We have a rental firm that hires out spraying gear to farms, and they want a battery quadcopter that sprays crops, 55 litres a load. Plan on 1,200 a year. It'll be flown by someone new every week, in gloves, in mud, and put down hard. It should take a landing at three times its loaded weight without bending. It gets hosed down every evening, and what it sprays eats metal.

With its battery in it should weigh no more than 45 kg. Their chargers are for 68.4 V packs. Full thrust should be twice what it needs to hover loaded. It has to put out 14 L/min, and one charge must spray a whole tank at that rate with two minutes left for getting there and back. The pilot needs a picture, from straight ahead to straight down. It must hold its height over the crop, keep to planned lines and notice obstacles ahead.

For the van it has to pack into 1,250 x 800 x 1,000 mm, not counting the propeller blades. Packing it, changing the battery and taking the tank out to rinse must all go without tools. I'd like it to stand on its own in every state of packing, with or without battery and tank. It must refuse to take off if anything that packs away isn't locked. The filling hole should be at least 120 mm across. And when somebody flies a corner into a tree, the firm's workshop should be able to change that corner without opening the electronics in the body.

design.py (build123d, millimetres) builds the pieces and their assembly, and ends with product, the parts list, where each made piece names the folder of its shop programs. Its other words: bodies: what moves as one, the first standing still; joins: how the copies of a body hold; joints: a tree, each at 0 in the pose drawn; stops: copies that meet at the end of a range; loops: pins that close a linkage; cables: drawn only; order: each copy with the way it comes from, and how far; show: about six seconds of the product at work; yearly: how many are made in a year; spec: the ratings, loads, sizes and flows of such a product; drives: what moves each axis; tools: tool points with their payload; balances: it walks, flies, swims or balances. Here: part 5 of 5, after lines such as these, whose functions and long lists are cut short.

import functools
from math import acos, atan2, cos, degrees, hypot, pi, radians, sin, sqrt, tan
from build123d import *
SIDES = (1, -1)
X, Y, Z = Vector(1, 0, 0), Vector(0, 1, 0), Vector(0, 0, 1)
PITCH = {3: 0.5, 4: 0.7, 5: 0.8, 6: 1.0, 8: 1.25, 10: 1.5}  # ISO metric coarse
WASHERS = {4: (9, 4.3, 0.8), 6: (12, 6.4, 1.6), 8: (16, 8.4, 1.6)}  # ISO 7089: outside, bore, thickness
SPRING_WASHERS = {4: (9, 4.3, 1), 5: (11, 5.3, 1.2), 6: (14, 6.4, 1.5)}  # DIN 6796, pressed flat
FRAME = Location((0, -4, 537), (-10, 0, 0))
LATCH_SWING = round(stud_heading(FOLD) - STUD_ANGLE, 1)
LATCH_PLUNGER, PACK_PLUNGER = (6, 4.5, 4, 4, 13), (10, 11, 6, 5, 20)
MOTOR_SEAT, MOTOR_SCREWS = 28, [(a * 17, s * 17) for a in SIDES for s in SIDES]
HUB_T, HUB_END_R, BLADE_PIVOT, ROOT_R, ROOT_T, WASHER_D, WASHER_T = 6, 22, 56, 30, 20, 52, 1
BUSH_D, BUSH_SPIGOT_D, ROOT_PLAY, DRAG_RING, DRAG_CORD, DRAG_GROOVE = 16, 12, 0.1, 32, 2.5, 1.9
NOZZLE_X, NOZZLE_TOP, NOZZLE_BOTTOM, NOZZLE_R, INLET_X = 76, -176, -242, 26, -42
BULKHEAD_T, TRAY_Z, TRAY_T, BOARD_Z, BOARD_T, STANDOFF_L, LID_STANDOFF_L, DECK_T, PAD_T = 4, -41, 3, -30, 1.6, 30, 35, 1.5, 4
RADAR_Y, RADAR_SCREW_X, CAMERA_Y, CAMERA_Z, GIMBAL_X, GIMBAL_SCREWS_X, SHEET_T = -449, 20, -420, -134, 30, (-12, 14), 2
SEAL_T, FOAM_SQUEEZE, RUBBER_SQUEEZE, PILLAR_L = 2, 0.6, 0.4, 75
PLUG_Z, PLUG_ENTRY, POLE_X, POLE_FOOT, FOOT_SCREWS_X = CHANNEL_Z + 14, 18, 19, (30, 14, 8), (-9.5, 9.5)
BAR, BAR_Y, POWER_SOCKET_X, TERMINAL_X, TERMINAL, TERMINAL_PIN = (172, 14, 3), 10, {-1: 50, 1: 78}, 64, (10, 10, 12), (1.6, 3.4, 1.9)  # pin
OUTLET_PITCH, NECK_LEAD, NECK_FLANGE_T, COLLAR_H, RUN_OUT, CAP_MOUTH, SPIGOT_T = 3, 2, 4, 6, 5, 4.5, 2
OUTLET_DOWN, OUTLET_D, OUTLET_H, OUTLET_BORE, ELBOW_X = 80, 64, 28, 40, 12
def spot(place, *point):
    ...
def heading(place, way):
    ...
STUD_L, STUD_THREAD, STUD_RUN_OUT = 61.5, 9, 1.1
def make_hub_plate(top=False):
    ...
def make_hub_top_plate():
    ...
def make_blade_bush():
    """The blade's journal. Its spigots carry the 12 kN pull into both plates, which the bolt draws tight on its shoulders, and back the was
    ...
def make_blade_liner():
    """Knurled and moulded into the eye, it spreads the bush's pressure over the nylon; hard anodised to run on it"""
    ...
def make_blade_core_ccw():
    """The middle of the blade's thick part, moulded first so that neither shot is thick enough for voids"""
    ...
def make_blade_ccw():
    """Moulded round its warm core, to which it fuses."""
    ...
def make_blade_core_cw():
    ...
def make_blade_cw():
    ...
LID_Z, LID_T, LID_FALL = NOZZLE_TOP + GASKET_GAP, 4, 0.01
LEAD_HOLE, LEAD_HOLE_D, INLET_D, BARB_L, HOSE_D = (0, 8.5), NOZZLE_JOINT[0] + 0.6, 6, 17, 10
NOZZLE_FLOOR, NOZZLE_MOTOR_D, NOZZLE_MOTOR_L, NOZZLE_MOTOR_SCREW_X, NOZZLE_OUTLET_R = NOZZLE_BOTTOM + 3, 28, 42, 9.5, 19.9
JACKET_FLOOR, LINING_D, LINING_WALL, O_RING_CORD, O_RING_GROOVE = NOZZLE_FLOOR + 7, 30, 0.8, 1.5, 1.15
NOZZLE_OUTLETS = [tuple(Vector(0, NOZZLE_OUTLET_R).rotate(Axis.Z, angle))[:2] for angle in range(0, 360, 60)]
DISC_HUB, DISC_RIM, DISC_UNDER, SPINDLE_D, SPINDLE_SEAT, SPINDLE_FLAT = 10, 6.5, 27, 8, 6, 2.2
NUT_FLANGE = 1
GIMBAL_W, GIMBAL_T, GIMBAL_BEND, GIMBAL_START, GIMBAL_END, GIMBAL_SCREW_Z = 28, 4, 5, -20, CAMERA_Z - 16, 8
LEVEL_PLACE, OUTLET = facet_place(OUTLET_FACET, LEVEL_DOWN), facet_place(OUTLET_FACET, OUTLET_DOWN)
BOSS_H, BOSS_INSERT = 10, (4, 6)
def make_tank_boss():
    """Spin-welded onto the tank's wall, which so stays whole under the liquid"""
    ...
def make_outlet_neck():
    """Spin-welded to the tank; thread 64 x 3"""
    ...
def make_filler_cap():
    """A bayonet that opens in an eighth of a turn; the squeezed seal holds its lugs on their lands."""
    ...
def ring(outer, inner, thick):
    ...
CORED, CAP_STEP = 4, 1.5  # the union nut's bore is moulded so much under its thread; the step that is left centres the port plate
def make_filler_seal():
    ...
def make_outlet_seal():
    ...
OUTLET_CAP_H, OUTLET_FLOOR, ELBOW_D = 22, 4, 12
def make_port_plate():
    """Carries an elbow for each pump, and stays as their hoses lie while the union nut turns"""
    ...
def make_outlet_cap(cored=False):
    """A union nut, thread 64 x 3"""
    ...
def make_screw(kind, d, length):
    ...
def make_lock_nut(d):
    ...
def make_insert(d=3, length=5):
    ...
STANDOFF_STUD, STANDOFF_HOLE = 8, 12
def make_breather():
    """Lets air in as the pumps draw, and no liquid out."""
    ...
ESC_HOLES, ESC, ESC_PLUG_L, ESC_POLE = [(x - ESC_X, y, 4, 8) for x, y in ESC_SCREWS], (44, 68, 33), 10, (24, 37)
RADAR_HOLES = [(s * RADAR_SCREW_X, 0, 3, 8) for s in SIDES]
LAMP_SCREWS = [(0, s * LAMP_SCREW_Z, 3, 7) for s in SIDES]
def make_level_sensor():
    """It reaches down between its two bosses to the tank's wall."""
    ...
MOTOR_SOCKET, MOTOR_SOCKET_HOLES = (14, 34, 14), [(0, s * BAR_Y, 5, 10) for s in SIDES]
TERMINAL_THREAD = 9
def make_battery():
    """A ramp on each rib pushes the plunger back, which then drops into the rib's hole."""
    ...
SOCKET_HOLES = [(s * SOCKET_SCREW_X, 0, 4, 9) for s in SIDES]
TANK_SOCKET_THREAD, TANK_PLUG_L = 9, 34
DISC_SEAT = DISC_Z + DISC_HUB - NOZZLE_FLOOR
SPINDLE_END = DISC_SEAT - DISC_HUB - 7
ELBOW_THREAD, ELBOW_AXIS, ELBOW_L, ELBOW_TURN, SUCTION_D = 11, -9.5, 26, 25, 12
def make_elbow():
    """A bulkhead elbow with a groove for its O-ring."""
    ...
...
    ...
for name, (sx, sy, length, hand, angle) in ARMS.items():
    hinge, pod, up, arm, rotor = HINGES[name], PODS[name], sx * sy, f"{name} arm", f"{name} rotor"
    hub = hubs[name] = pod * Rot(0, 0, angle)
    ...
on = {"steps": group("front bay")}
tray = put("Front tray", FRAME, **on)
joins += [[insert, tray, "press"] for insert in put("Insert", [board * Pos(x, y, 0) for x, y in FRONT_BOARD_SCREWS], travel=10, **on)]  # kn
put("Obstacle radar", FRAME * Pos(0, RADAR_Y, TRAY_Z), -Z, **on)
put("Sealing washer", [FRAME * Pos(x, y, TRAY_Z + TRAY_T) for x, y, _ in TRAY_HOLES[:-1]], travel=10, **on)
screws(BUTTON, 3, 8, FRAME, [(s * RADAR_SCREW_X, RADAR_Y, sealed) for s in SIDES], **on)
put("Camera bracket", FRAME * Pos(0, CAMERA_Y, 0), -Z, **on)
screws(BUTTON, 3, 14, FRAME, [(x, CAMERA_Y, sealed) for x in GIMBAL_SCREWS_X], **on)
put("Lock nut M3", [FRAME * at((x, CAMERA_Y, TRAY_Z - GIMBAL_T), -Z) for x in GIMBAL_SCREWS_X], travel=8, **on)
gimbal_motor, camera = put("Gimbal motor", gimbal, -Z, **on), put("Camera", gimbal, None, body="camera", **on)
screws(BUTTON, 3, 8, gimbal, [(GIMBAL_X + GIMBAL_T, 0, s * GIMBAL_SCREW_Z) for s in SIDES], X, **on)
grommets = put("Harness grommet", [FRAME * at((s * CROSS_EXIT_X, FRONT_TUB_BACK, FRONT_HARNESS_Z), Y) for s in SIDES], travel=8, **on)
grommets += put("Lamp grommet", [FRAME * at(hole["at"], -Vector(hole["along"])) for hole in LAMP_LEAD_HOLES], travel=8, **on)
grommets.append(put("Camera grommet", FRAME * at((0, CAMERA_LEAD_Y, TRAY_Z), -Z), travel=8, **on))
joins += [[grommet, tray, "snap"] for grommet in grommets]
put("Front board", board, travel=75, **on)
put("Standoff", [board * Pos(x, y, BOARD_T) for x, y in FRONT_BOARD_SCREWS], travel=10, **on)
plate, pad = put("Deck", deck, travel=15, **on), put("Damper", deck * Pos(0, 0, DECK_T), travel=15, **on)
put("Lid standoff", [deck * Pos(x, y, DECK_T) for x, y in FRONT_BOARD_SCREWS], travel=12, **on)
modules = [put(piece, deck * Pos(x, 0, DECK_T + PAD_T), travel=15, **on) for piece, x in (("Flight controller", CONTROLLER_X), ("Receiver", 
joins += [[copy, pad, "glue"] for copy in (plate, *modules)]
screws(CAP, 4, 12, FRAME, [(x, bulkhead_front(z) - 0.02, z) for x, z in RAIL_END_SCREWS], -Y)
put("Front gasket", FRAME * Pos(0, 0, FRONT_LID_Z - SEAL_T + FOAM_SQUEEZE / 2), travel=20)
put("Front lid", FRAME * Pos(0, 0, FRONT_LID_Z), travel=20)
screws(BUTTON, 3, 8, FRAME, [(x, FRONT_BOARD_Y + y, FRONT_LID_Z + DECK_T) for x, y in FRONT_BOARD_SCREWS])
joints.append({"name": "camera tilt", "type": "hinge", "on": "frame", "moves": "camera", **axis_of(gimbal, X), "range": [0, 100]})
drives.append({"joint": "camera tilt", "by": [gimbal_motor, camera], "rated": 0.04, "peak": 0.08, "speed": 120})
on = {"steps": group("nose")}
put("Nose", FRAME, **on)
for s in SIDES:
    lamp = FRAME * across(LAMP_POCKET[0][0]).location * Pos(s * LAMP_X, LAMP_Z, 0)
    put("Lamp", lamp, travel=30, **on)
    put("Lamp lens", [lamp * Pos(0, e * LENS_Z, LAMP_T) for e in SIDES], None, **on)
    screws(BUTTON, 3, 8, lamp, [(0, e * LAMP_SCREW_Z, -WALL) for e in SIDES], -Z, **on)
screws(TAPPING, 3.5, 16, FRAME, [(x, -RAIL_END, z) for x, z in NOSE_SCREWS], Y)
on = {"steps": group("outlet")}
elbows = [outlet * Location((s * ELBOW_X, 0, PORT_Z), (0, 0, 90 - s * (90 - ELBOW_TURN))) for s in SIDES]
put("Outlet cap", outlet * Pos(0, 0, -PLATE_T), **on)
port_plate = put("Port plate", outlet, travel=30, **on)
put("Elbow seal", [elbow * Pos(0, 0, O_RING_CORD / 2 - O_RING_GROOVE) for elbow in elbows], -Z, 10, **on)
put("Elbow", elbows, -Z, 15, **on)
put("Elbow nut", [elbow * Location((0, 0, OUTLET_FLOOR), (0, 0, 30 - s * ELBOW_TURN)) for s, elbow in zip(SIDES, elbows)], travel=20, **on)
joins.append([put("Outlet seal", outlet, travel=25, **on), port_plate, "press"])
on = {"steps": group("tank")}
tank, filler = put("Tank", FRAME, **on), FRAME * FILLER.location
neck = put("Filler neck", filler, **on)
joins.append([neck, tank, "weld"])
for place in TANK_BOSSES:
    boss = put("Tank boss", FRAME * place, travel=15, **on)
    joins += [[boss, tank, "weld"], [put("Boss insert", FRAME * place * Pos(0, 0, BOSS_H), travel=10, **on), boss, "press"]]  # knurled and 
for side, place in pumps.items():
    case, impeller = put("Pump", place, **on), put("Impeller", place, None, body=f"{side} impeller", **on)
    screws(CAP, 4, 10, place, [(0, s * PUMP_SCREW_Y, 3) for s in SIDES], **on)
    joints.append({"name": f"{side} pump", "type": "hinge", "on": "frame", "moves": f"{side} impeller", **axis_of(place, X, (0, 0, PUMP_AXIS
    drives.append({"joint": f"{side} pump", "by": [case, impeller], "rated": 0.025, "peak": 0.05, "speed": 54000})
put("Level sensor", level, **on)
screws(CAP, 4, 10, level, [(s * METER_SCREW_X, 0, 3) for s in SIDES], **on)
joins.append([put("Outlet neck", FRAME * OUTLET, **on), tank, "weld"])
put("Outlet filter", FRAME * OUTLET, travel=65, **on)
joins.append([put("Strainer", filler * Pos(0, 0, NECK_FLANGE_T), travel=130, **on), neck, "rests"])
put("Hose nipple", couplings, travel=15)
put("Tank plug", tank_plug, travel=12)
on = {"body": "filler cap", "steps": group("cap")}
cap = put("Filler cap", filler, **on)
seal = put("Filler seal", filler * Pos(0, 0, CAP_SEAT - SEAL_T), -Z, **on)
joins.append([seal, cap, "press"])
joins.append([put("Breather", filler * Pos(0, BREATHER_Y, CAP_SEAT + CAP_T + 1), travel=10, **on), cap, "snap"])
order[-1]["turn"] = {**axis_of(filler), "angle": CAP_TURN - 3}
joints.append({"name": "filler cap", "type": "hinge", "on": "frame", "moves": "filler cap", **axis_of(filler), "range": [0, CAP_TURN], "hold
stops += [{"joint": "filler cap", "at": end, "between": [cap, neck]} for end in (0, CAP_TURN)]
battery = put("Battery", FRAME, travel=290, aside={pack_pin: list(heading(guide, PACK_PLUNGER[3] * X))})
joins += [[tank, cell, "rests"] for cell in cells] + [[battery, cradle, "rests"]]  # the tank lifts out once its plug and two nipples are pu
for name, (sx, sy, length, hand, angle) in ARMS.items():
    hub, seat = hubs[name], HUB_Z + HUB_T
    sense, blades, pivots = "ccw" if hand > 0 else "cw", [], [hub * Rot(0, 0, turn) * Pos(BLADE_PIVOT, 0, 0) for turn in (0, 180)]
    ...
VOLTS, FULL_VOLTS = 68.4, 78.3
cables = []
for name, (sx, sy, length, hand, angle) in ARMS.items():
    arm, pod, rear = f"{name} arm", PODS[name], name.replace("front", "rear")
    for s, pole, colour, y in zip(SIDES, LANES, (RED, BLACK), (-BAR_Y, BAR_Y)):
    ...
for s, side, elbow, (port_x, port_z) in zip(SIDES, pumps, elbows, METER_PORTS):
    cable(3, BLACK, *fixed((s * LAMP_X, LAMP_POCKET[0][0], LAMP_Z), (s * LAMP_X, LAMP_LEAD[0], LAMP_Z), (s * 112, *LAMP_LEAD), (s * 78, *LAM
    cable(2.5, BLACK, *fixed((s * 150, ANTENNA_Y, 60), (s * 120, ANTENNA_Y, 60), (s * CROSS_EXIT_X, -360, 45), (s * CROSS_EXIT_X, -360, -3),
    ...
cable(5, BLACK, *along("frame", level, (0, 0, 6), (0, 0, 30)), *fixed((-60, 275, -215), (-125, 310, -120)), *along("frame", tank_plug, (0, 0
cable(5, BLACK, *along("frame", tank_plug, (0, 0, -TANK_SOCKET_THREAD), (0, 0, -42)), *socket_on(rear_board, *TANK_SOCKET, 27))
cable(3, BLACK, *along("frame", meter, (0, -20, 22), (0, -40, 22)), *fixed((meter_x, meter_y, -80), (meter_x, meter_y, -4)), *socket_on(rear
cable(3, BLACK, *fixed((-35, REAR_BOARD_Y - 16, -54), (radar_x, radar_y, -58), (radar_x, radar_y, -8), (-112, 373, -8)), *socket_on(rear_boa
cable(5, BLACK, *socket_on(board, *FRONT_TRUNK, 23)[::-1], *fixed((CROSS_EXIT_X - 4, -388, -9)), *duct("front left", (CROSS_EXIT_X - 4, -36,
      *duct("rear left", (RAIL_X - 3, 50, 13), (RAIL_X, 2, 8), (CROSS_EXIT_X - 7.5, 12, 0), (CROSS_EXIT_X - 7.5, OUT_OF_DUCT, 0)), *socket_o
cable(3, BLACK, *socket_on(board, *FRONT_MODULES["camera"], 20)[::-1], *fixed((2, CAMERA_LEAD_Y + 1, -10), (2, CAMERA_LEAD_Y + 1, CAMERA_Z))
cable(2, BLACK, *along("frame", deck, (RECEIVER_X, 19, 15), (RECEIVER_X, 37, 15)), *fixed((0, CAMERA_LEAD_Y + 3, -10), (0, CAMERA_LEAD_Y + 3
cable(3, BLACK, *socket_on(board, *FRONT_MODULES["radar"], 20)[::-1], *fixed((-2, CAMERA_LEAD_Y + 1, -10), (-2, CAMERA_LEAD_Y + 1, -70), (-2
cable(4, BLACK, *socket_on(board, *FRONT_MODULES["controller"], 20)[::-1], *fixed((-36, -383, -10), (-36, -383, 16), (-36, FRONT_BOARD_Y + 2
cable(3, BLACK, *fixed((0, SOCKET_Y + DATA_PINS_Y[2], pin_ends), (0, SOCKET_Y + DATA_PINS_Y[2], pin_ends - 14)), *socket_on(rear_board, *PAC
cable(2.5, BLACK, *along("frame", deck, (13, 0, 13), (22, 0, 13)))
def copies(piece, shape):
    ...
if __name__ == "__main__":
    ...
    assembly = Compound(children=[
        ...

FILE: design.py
        *copies("Level sensor", make_level_sensor()),  # Level sensor
        *copies("Tank boss", make_tank_boss()),  # Tank boss
        *copies("Boss insert", make_insert(*BOSS_INSERT)),  # Boss insert
        *copies("Outlet neck", make_outlet_neck()),  # Outlet neck
        *copies("Outlet seal", make_outlet_seal()),  # Outlet seal
        *copies("Outlet cap", make_outlet_cap()),  # Outlet cap
        *copies("Port plate", make_port_plate()),  # Port plate
        *copies("Elbow", make_elbow()),  # Elbow
        *copies("Elbow seal", make_o_ring(ELBOW_D, O_RING_CORD)),  # Elbow seal
        *copies("Elbow nut", make_elbow_nut()),  # Elbow nut
        *copies("Outlet filter", make_outlet_filter()),  # Outlet filter
        *copies("Breather", make_breather()),  # Breather
        *copies("Strainer", make_strainer(148, 90, 164)),  # Strainer
        *copies("Filler seal", make_filler_seal()),  # Filler seal
        *copies("Filler cap", make_filler_cap()),  # Filler cap
        *copies("Battery", make_battery()),  # Battery
        *copies("Hub plate", make_hub_plate()),  # Hub plate
        *copies("Blade bush", make_blade_bush()),  # Blade bush
        *copies("Blade liner", make_blade_liner()),  # Blade liner
        *copies("Blade washer", ring(WASHER_D, BUSH_D, WASHER_T)),  # Blade washer
        *copies("Drag ring", make_o_ring(DRAG_RING, DRAG_CORD)),  # Drag ring
        *copies("Blade cw", make_blade_cw()),  # Blade cw
        *copies("Hub top plate", make_hub_top_plate()),  # Hub top plate
        *copies("Blade ccw", make_blade_ccw()),  # Blade ccw
        *copies("Blade core cw", make_blade_core_cw()),  # Blade core cw
        *copies("Blade core ccw", make_blade_core_ccw()),  # Blade core ccw
        *copies("Button screw M3x8", make_screw(BUTTON, 3, 8)),  # Button screw M3x8
        *copies("Button screw M3x14", make_screw(BUTTON, 3, 14)),  # Button screw M3x14
        *copies("Button screw M4x10", make_screw(BUTTON, 4, 10)),  # Button screw M4x10
        *copies("Button screw M4x12", make_screw(BUTTON, 4, 12)),  # Button screw M4x12
        *copies("Button screw M4x16", make_screw(BUTTON, 4, 16)),  # Button screw M4x16
        *copies("Button screw M4x35", make_screw(BUTTON, 4, 35)),  # Button screw M4x35
        *copies("Button screw M4x8", make_screw(BUTTON, 4, 8)),  # Button screw M4x8
        *copies("Button screw M4x6", make_screw(BUTTON, 4, 6)),  # Button screw M4x6
        *copies("Button screw M5x45", make_screw(BUTTON, 5, 45)),  # Button screw M5x45
        *copies("Button screw M5x8", make_screw(BUTTON, 5, 8)),  # Button screw M5x8
        *copies("Button screw M5x12", make_screw(BUTTON, 5, 12)),  # Button screw M5x12
        *copies("Button screw M6x12", make_screw(BUTTON, 6, 12)),  # Button screw M6x12
        *copies("Button screw M6x50", make_screw(BUTTON, 6, 50)),  # Button screw M6x50
        *copies("Button screw M8x16", make_screw(BUTTON, 8, 16)),  # Button screw M8x16
        *copies("Button screw M8x50", make_screw(BUTTON, 8, 50)),  # Button screw M8x50
        *copies("Cap screw M4x8", make_screw(CAP, 4, 8)),  # Cap screw M4x8
        *copies("Cap screw M4x10", make_screw(CAP, 4, 10)),  # Cap screw M4x10
        *copies("Cap screw M4x12", make_screw(CAP, 4, 12)),  # Cap screw M4x12
        *copies("Cap screw M4x30", make_screw(CAP, 4, 30)),  # Cap screw M4x30
        *copies("Cap screw M5x12", make_screw(CAP, 5, 12)),  # Cap screw M5x12
        *copies("Cap screw M5x16", make_screw(CAP, 5, 16)),  # Cap screw M5x16
        *copies("Cap screw M5x18", make_screw(CAP, 5, 18)),  # Cap screw M5x18
        *copies("Lock nut M3", make_lock_nut(3)),  # Lock nut M3
        *copies("Lock nut M4", make_lock_nut(4)),  # Lock nut M4
        *copies("Lock nut M5", make_lock_nut(5)),  # Lock nut M5
        *copies("Lock nut M8", make_lock_nut(8)),  # Lock nut M8
        *copies("Washer M4", ring(*WASHERS[4])),  # Washer M4
        *copies("Washer M6", ring(*WASHERS[6])),  # Washer M6
        *copies("Washer M8", ring(*WASHERS[8])),  # Washer M8
        *copies("Spring washer M4", ring(*SPRING_WASHERS[4])),  # Spring washer M4
        *copies("Spring washer M5", ring(*SPRING_WASHERS[5])),  # Spring washer M5
        *copies("Spring washer M6", ring(*SPRING_WASHERS[6])),  # Spring washer M6
        *copies("Tapping screw 2.9x13", make_screw(TAPPING, 2.9, 13)),  # Tapping screw 2.9x13
        *copies("Tapping screw 3.5x16", make_screw(TAPPING, 3.5, 16)),  # Tapping screw 3.5x16
    ])


def made(material, finish, **more):
    return {"material": material, "finish": finish, **more}


def bought(name, grams, finish="black plastic", **more):
    return {"bought": name, "grams": grams, "finish": finish, **more}


def thread(d, start, end, pitch=None, male=False):
    return {"male": male, "d": d, "pitch": pitch or PITCH[d], "from": list(start), "to": list(end)}


def threads_of(holes, way=1):
    return [thread(d, (x, y, 0), (x, y, way * depth)) for x, y, d, depth in holes]


def spacer_threads(length):
    return [thread(3, (0, 0, 0), (0, 0, -STANDOFF_STUD), male=True), thread(3, (0, 0, length), (0, 0, length - STANDOFF_HOLE))]


def plunger_thread(d, length, *_):
    return [thread(d, (0, 0, 0), (0, 0, -length), male=True)]


CAST, NYLON, WROUGHT = ("aluminium A380", "#1c1c1e paint"), ("PA6-GF30", "black plastic"), ("aluminium 6061-T6", "#1c1c1e paint")
ORANGE, SHEET, RUBBER = ("ASA", "#ff8000 plastic"), ("aluminium 5052-H32", "#1c1c1e paint"), ("rubber EPDM", "black rubber")
HINGE_CAST, HUB = ("aluminium A380", "#3a3c40 paint"), ("aluminium 6061-T6", "#55575a paint")
STAINLESS = "stainless steel 420", "stainless steel"  # bar as sold, quenched and tempered: yield 600 MPa
A2, HIGH_TENSILE = {"material": "stainless steel 304", "finish": "stainless steel"}, {"material": "bolt steel 23MnB4", "finish": "zinc steel"}  # class 70; class 10.9 with zinc flake
NOZZLE_MOTOR, PUMP, CAMERA = "sealed brushless nozzle motor 28 x 42 with driver and plug, for 12 to 18S, 40 to 85 V 500 W", "impeller pump with push-in ports, sealed brushless motor and driver, for 12 to 18S, 40 to 85 V 30 W, 9000 rpm, 8 L/min at 0.9 bar", "1080p camera on a single-axis gimbal motor, 12 V 4 W"
MOTOR = "frameless brushless outrunner motor 130 x 37, 36 slots and 42 magnets, 18S 60 rpm/V, 4300 W rated, 9730 W peak"
LAMP, SOCKET = "twin LED lamp 12 V 6 W", "battery connector 100 V with two 600 A blades for bus bars and four data pins"
COUPLING, TANK_CONNECTOR = "quick coupling for 10 mm push-in hose, both halves self-closing", "six-pole push-pull connector 100 V 4 A, IP67, with M10 panel socket"
LATCH_CATCH, PACK_CATCH = "stainless index plunger M6, pin 4, spring 5 to 12 N", "stainless index plunger M10 with rest position, pin 6, spring 8 to 20 N"
pieces = {
    "Side rail": made(*WROUGHT), "Cross member": made(*WROUGHT), "Crush sleeve": made(WROUGHT[0], "aluminium"),
    "Hinge bracket": made(WROUGHT[0], HINGE_CAST[1]), "Arm holder": made(*HINGE_CAST), "Latch lever": made(*HINGE_CAST),
    "Pivot bolt": made(*STAINLESS),
    "Lever pin": made(*STAINLESS), "Holder pin": made(*STAINLESS), "Knee pin": made(*STAINLESS),
    "Latch stud": made(*STAINLESS, threads=[thread(4, (0, 0, -STUD_THREAD), (0, 0, -STUD_RUN_OUT), male=True)]),
    "Arm clip": made("TPU", "black plastic"), "Motor mount": made(*CAST), "Pod cap": made(*CAST), "Controller cover": made(*CAST),
    "Stator carrier": made(WROUGHT[0], "aluminium"), "Motor shaft": made(*STAINLESS), "Bearing spacer": made(WROUGHT[0], "aluminium"), "Rotor bell": made(*CAST),
    "Hub plate": made(*HUB), "Hub top plate": made(*HUB), "Blade bush": made(*STAINLESS), "Blade liner": made(WROUGHT[0], "aluminium"),
    "Blade ccw": made(*NYLON), "Blade cw": made(*NYLON), "Blade core ccw": made(*NYLON), "Blade core cw": made(*NYLON),
    "Nozzle stalk": made(*NYLON), "Nozzle housing": made("PP-GF30", "black plastic"), "Nozzle sleeve": made("stainless steel 316", "stainless steel"),
    "Nozzle gasket": made(*RUBBER), "Spray disc": made(*NYLON),
    "Skid left": made(*WROUGHT), "Skid right": made(*WROUGHT), "Front crossbar": made(*WROUGHT), "Rear crossbar": made(*WROUGHT),
    "Tee half": made(*NYLON), "Tee back": made(*NYLON), "Leg mount": made(*CAST), "Foot": made(*RUBBER),
    "Nose": made(*ORANGE), "Rear cover": made(*ORANGE), "Front tray": made(*NYLON), "Rear tray": made(*NYLON),
    "Battery cradle": made(*SHEET), "Camera bracket": made(*SHEET), "Deck": made(SHEET[0], "aluminium"), "Damper": made("foam", "black foam"),
    "Battery guide": made(*NYLON), "Bay lid": made(SHEET[0], "aluminium"), "Bay gasket": made("foam", "black foam"),  # closed-cell EPDM
    "Front lid": made(SHEET[0], "aluminium"), "Front gasket": made("foam", "black foam"),  # closed-cell EPDM
    "Front board": made("FR4", "green"), "Distribution board": made("FR4", "green"), "Bus bar": made("copper", "tin"),
    "Tank": made("HDPE", "white plastic"), "Tank boss": made("HDPE", "white plastic"),
    "Filler neck": made("HDPE", "white plastic"),
    "Outlet neck": made("HDPE", "white plastic", threads=[thread(OUTLET_D, (0, 0, OUTLET_H), (0, 0, COLLAR_H + RUN_OUT), OUTLET_PITCH, True)]),
    "Filler cap": made("PP", "black plastic"), "Port plate": made("PP", "black plastic"),
    "Outlet cap": made("PP", "black plastic", threads=[thread(OUTLET_D, (0, 0, OUTLET_CAP_H - CAP_MOUTH), (0, 0, CAP_STEP + RUN_OUT), OUTLET_PITCH)]),
    "Filler seal": made("foam", "black foam"),  # closed-cell EPDM
    "Outlet seal": made(*RUBBER),
    "Front arm tube": bought("roll-wrapped carbon fibre tube 45 x 41 x 636", 270, "#17181a plastic", material="carbon fibre"),
    "Rear arm tube": bought("roll-wrapped carbon fibre tube 45 x 41 x 676", 285, "#17181a plastic", material="carbon fibre"),
    "Stator": bought(MOTOR, 1180, "copper"),
    "Magnet ring": bought(MOTOR, 515, "#1c1c1e paint"),
    "Motor controller": bought("potted FOC motor controller with keyed sockets, throttle input and CAN, 18S, 120 A rated, 200 A peak", 230, threads=threads_of(ESC_HOLES, -1)),
    "Bearing outer ring": {"bought": "BEARING 6003"}, "Bearing inner ring": {"bought": "BEARING 6003"},
    "Shaft washer": bought("stainless washer 8.4 x 22 x 2", 5, "stainless steel"),
    "Blade washer": bought("PTFE thrust washer 16 x 52 x 1", 4, "white plastic"), "Drag ring": {"bought": "ORING 32x2.5", "material": "rubber EPDM"},
    "Pivot bush": bought("flanged bronze bush with PTFE lining 12 x 14 x 7", 3, "brass"),
    "Latch plunger": bought(LATCH_CATCH, 2, "stainless steel", threads=plunger_thread(*LATCH_PLUNGER)), "Latch plunger pin": bought(LATCH_CATCH, 2),
    "Pack plunger": bought(PACK_CATCH, 9, "stainless steel", threads=plunger_thread(*PACK_PLUNGER)), "Pack plunger pin": bought(PACK_CATCH, 7),
    "Standoff": bought("brass hexagon spacer M3 x 30, male and female", 5, "brass", threads=spacer_threads(STANDOFF_L)),
    "Lid standoff": bought("aluminium hexagon spacer M3 x 35, male and female", 2, "aluminium", threads=spacer_threads(LID_STANDOFF_L)),
    "Pillar": bought("aluminium hexagon spacer M3 x 75, male and female", 4, "aluminium", threads=spacer_threads(PILLAR_L)),
    "E-clip": {"bought": "DIN6799 5"}, "Magnet": {"bought": "MAGNET 6x3"}, "Insert": {"bought": "INSERT M3x5"}, "Boss insert": {"bought": "INSERT M4x6"},
    "Arm sensor": bought("potted double Hall sensor 8 x 8 with plug, 12 V", 3),
    "Sensor joint": bought("three-pole in-line connector 7 mm, keyed, IP67, 30 V 2 A", 2), "Nozzle joint": bought("four-pole in-line connector 9 mm, keyed, IP67, 100 V 10 A", 6),
    "Sleeve seal": {"bought": "ORING 30x1.5", "material": "rubber FKM"}, "Sealing washer": {"bought": "NYLON M3"},
    "Nozzle motor": bought(NOZZLE_MOTOR, 135, threads=threads_of([(s * NOZZLE_MOTOR_SCREW_X, 0, 3, 7) for s in SIDES])),
    "Nozzle spindle": bought(NOZZLE_MOTOR, 9, "stainless steel", threads=[thread(4, (0, 0, SPINDLE_END), (0, 0, DISC_SEAT - DISC_HUB), male=True)]),
    "Disc washer": {"bought": "ISO7089 M4", **A2}, "Hose clip": bought("stainless ear clip for 10 mm hose", 1, "stainless steel"),
    "Hose coupling": bought(COUPLING, 10), "Hose nipple": bought(COUPLING, 6),
    "Tank socket": bought(TANK_CONNECTOR, 10, threads=[thread(10, (0, 0, 0), (0, 0, -TANK_SOCKET_THREAD), male=True)]), "Tank plug": bought(TANK_CONNECTOR, 12),
    "Harness grommet": bought("split harness grommet for a 25 mm hole, with butyl sealant between the leads", 4, RUBBER[1], material=RUBBER[0]),
    "Lead grommet": bought("slit sealing grommet for an 11 mm hole in a 4 mm wall, 3 mm lead", 1, RUBBER[1], material=RUBBER[0]),
    "Lamp grommet": bought("slit sealing grommet for an 11 mm hole in a 3 mm wall, 3 mm lead", 1, RUBBER[1], material=RUBBER[0]),
    "Camera grommet": bought("split harness grommet for a 14 mm hole, with butyl sealant between the leads", 1, RUBBER[1], material=RUBBER[0]),
    "Cell bung": bought("slit rubber bung for an 11 mm hole and a 2.5 mm lead", 1, RUBBER[1], material=RUBBER[0]),
    "Nozzle bung": bought("slit rubber bung for a 9.6 mm hole and a 4 mm lead", 0.5, RUBBER[1], material=RUBBER[0]),
    "Elbow": bought("push-in bulkhead elbow M12 x 1 for 12 mm hose", 12, threads=[thread(ELBOW_D, (0, 0, 0), (0, 0, ELBOW_THREAD), 1, True)]),
    "Elbow seal": {"bought": "ORING 12x1.5", "material": "rubber FKM"}, "Elbow nut": {"bought": "ISO4035 M12x1", **A2},  # with a fine thread it is sold as ISO 8675
    "Cable bush": bought("nylon snap bush for a 25 mm hole, short", 1), "Flange bush": bought("nylon snap bush for a 25 mm hole, long", 1),
    "Rail bush": bought("nylon snap bush for a 32 mm hole", 2), "Hose bush": bought("nylon snap bush for a 19 mm hole", 1),
    "Breather": bought("snap-in air inlet valve for a 10 mm hole", 1), "Outlet filter": bought("thimble filter 38 mm, 80 mesh", 9, "white plastic"),
    "Pump": bought(PUMP, 240), "Impeller": bought(PUMP, 35), "Flow meter": bought("two-channel flow meter with normally closed solenoid valves and CAN, for 10 mm push-in hose, 12 V 6 W, 20 L/min", 240),
    "Level sensor": bought("capacitive level sensor with the tank lead's junction, 12 V", 25),
    "Rivet nut": bought("sealed stainless rivet nut M4, closed end", 2, "stainless steel", threads=[thread(4, (0, 0, NUT_FLANGE), (0, 0, -11))]),
    "Strainer": bought("tank strainer basket 148 mm, 50 mesh", 70, "white plastic"),
    "Load cell": bought("bar load cell 50 kg with saddle", 45, "#1c1c1e paint"),
    "Battery": bought("lithium battery 18S 68.4 V 30 Ah with protection, thermistors, switch and a management board on CAN", 13500, "#2b2c2e plastic"),
    "Battery socket": bought(SOCKET, 90, threads=threads_of(SOCKET_HOLES, -1)),
    "Socket blade": bought(SOCKET, 130, "copper", material="copper", threads=[thread(6, (x, -BAR_Y, 0), (x, -BAR_Y, POLE_FOOT[2])) for x in FOOT_SCREWS_X]),
    "Data pin": bought(SOCKET, 1.5, "brass", material="brass C360"),
    "Motor socket": bought("keyed two-pole motor socket for bus bars, M5 terminals, 100 V 160 A", 16, "#ff8000 plastic", threads=threads_of(MOTOR_SOCKET_HOLES)),
    "Board terminal": bought("tinned brass solder terminal M4, 10 x 10 x 12, 50 A", 9, "tin", material="brass C360", threads=[thread(4, (0, 0, TERMINAL[2]), (0, 0, TERMINAL[2] - TERMINAL_THREAD))]),
    **{f"Spring washer M{d}": bought(f"conical spring washer DIN 6796 M{d}", grams, "zinc steel", material="spring steel") for d, grams in zip(SPRING_WASHERS, (0.4, 0.7, 1.4))},
    "Flight controller": bought("flight controller with RTK, 12 V 5 W", 120, "dark grey paint"), "Receiver": bought("radio receiver and video transmitter 12 V 4 W", 45),
    "RTK antenna": bought("helical RTK antenna on a foot", 40), "Link antenna": bought("2.4 GHz link antenna on a foot", 30),
    "Obstacle radar": bought("obstacle radar 12 V 3 W", 110, threads=threads_of(RADAR_HOLES, -1)),
    "Height radar": bought("terrain radar 12 V 2 W", 85),
    "Gimbal motor": bought(CAMERA, 22, threads=[thread(3, (GIMBAL_X, 0, s * GIMBAL_SCREW_Z), (GIMBAL_X - 5.5, 0, s * GIMBAL_SCREW_Z)) for s in SIDES]),
    "Camera": bought(CAMERA, 45, "dark grey plastic"),
    "Lamp": bought(LAMP, 30, threads=threads_of(LAMP_SCREWS)), "Lamp lens": bought(LAMP, 1, "white plastic"),
}
STANDARDS = {CAP: "ISO4762", BUTTON: "ISO7380", TAPPING: "TAPPING", "Lock nut": "ISO10511", "Washer": "ISO7089"}

for piece in places:
    kind, _, size = piece.rpartition(" ")
    if kind in STANDARDS:
        pieces[piece] = {"bought": f"{STANDARDS[kind]} {size}", **(HIGH_TENSILE if size == "M6x50" else A2)}
    elif "bought" not in pieces[piece]:
        pieces[piece]["folder"] = piece.lower().replace(" ", "_")

ROTORS, SPRAY = [f"{name} rotor" for name in ARMS], ["rear left disc", "rear right disc", "left pump", "right pump"]
product = {
    "name": "Agricultural spraying quadcopter, 55 L",
    "yearly": 1200,
    "pieces": pieces, "bodies": bodies, "joins": joins, "joints": joints, "loops": loops, "stops": stops,
    "drives": drives, "cables": cables, "order": order, "balances": True,
    "tools": [{"on": tank, "at": list(spot(FRAME, 0, -90, -30)), "payload_kg": 55}],
    "spec": {"grams": 45000,
             "volts": VOLTS,
             "loads": [{"on": "Motor mount-1", "newtons": 500, "way": list(heading(PODS["front left"], Z)), "at": list(spot(PODS["front left"], 0, 0, MOTOR_SEAT))},
                       {"on": tank, "newtons": 540, "way": [0, 0, -1], "at": list(spot(FRAME, 0, -90, -270))}],
             "flows": [{"of": "water", "bar": 0.05, "in": list(spot(FRAME * OUTLET, 0, 0, -10)), "out": list(spot(elbows[0], ELBOW_L - 2, 0, ELBOW_AXIS)), "bore": 7},
                       {"of": "water", "bar": 0.3, "in": list(spot(nozzle, INLET_X, 0, LID_Z + BARB_L)), "out": list(spot(nozzle, *NOZZLE_OUTLETS[0], NOZZLE_BOTTOM + 1)), "bore": 2.5}]},
    "show": [{"move": {**dict.fromkeys(ROTORS, 360), "camera tilt": 90}, "seconds": 1, "steady": True},
             {"move": {**dict.fromkeys(ROTORS, 1080), **dict.fromkeys(SPRAY, 1440)}, "seconds": 2, "steady": True},
             {"move": {**{joint: angle + 1080 * (joint in ROTORS) for name in ARMS for joint, angle in stowed(name).items()}, "camera tilt": 0}, "seconds": 1},
             {"move": {f"{name} catch": LATCH_PLUNGER[3] for name in ARMS}, "seconds": 0.3},
             *({"move": {f"{name} latch": LATCH_SWING for name, arm in ARMS.items() if arm[0] * arm[1] == pair}, "seconds": 1.2} for pair in SIDES)],
}
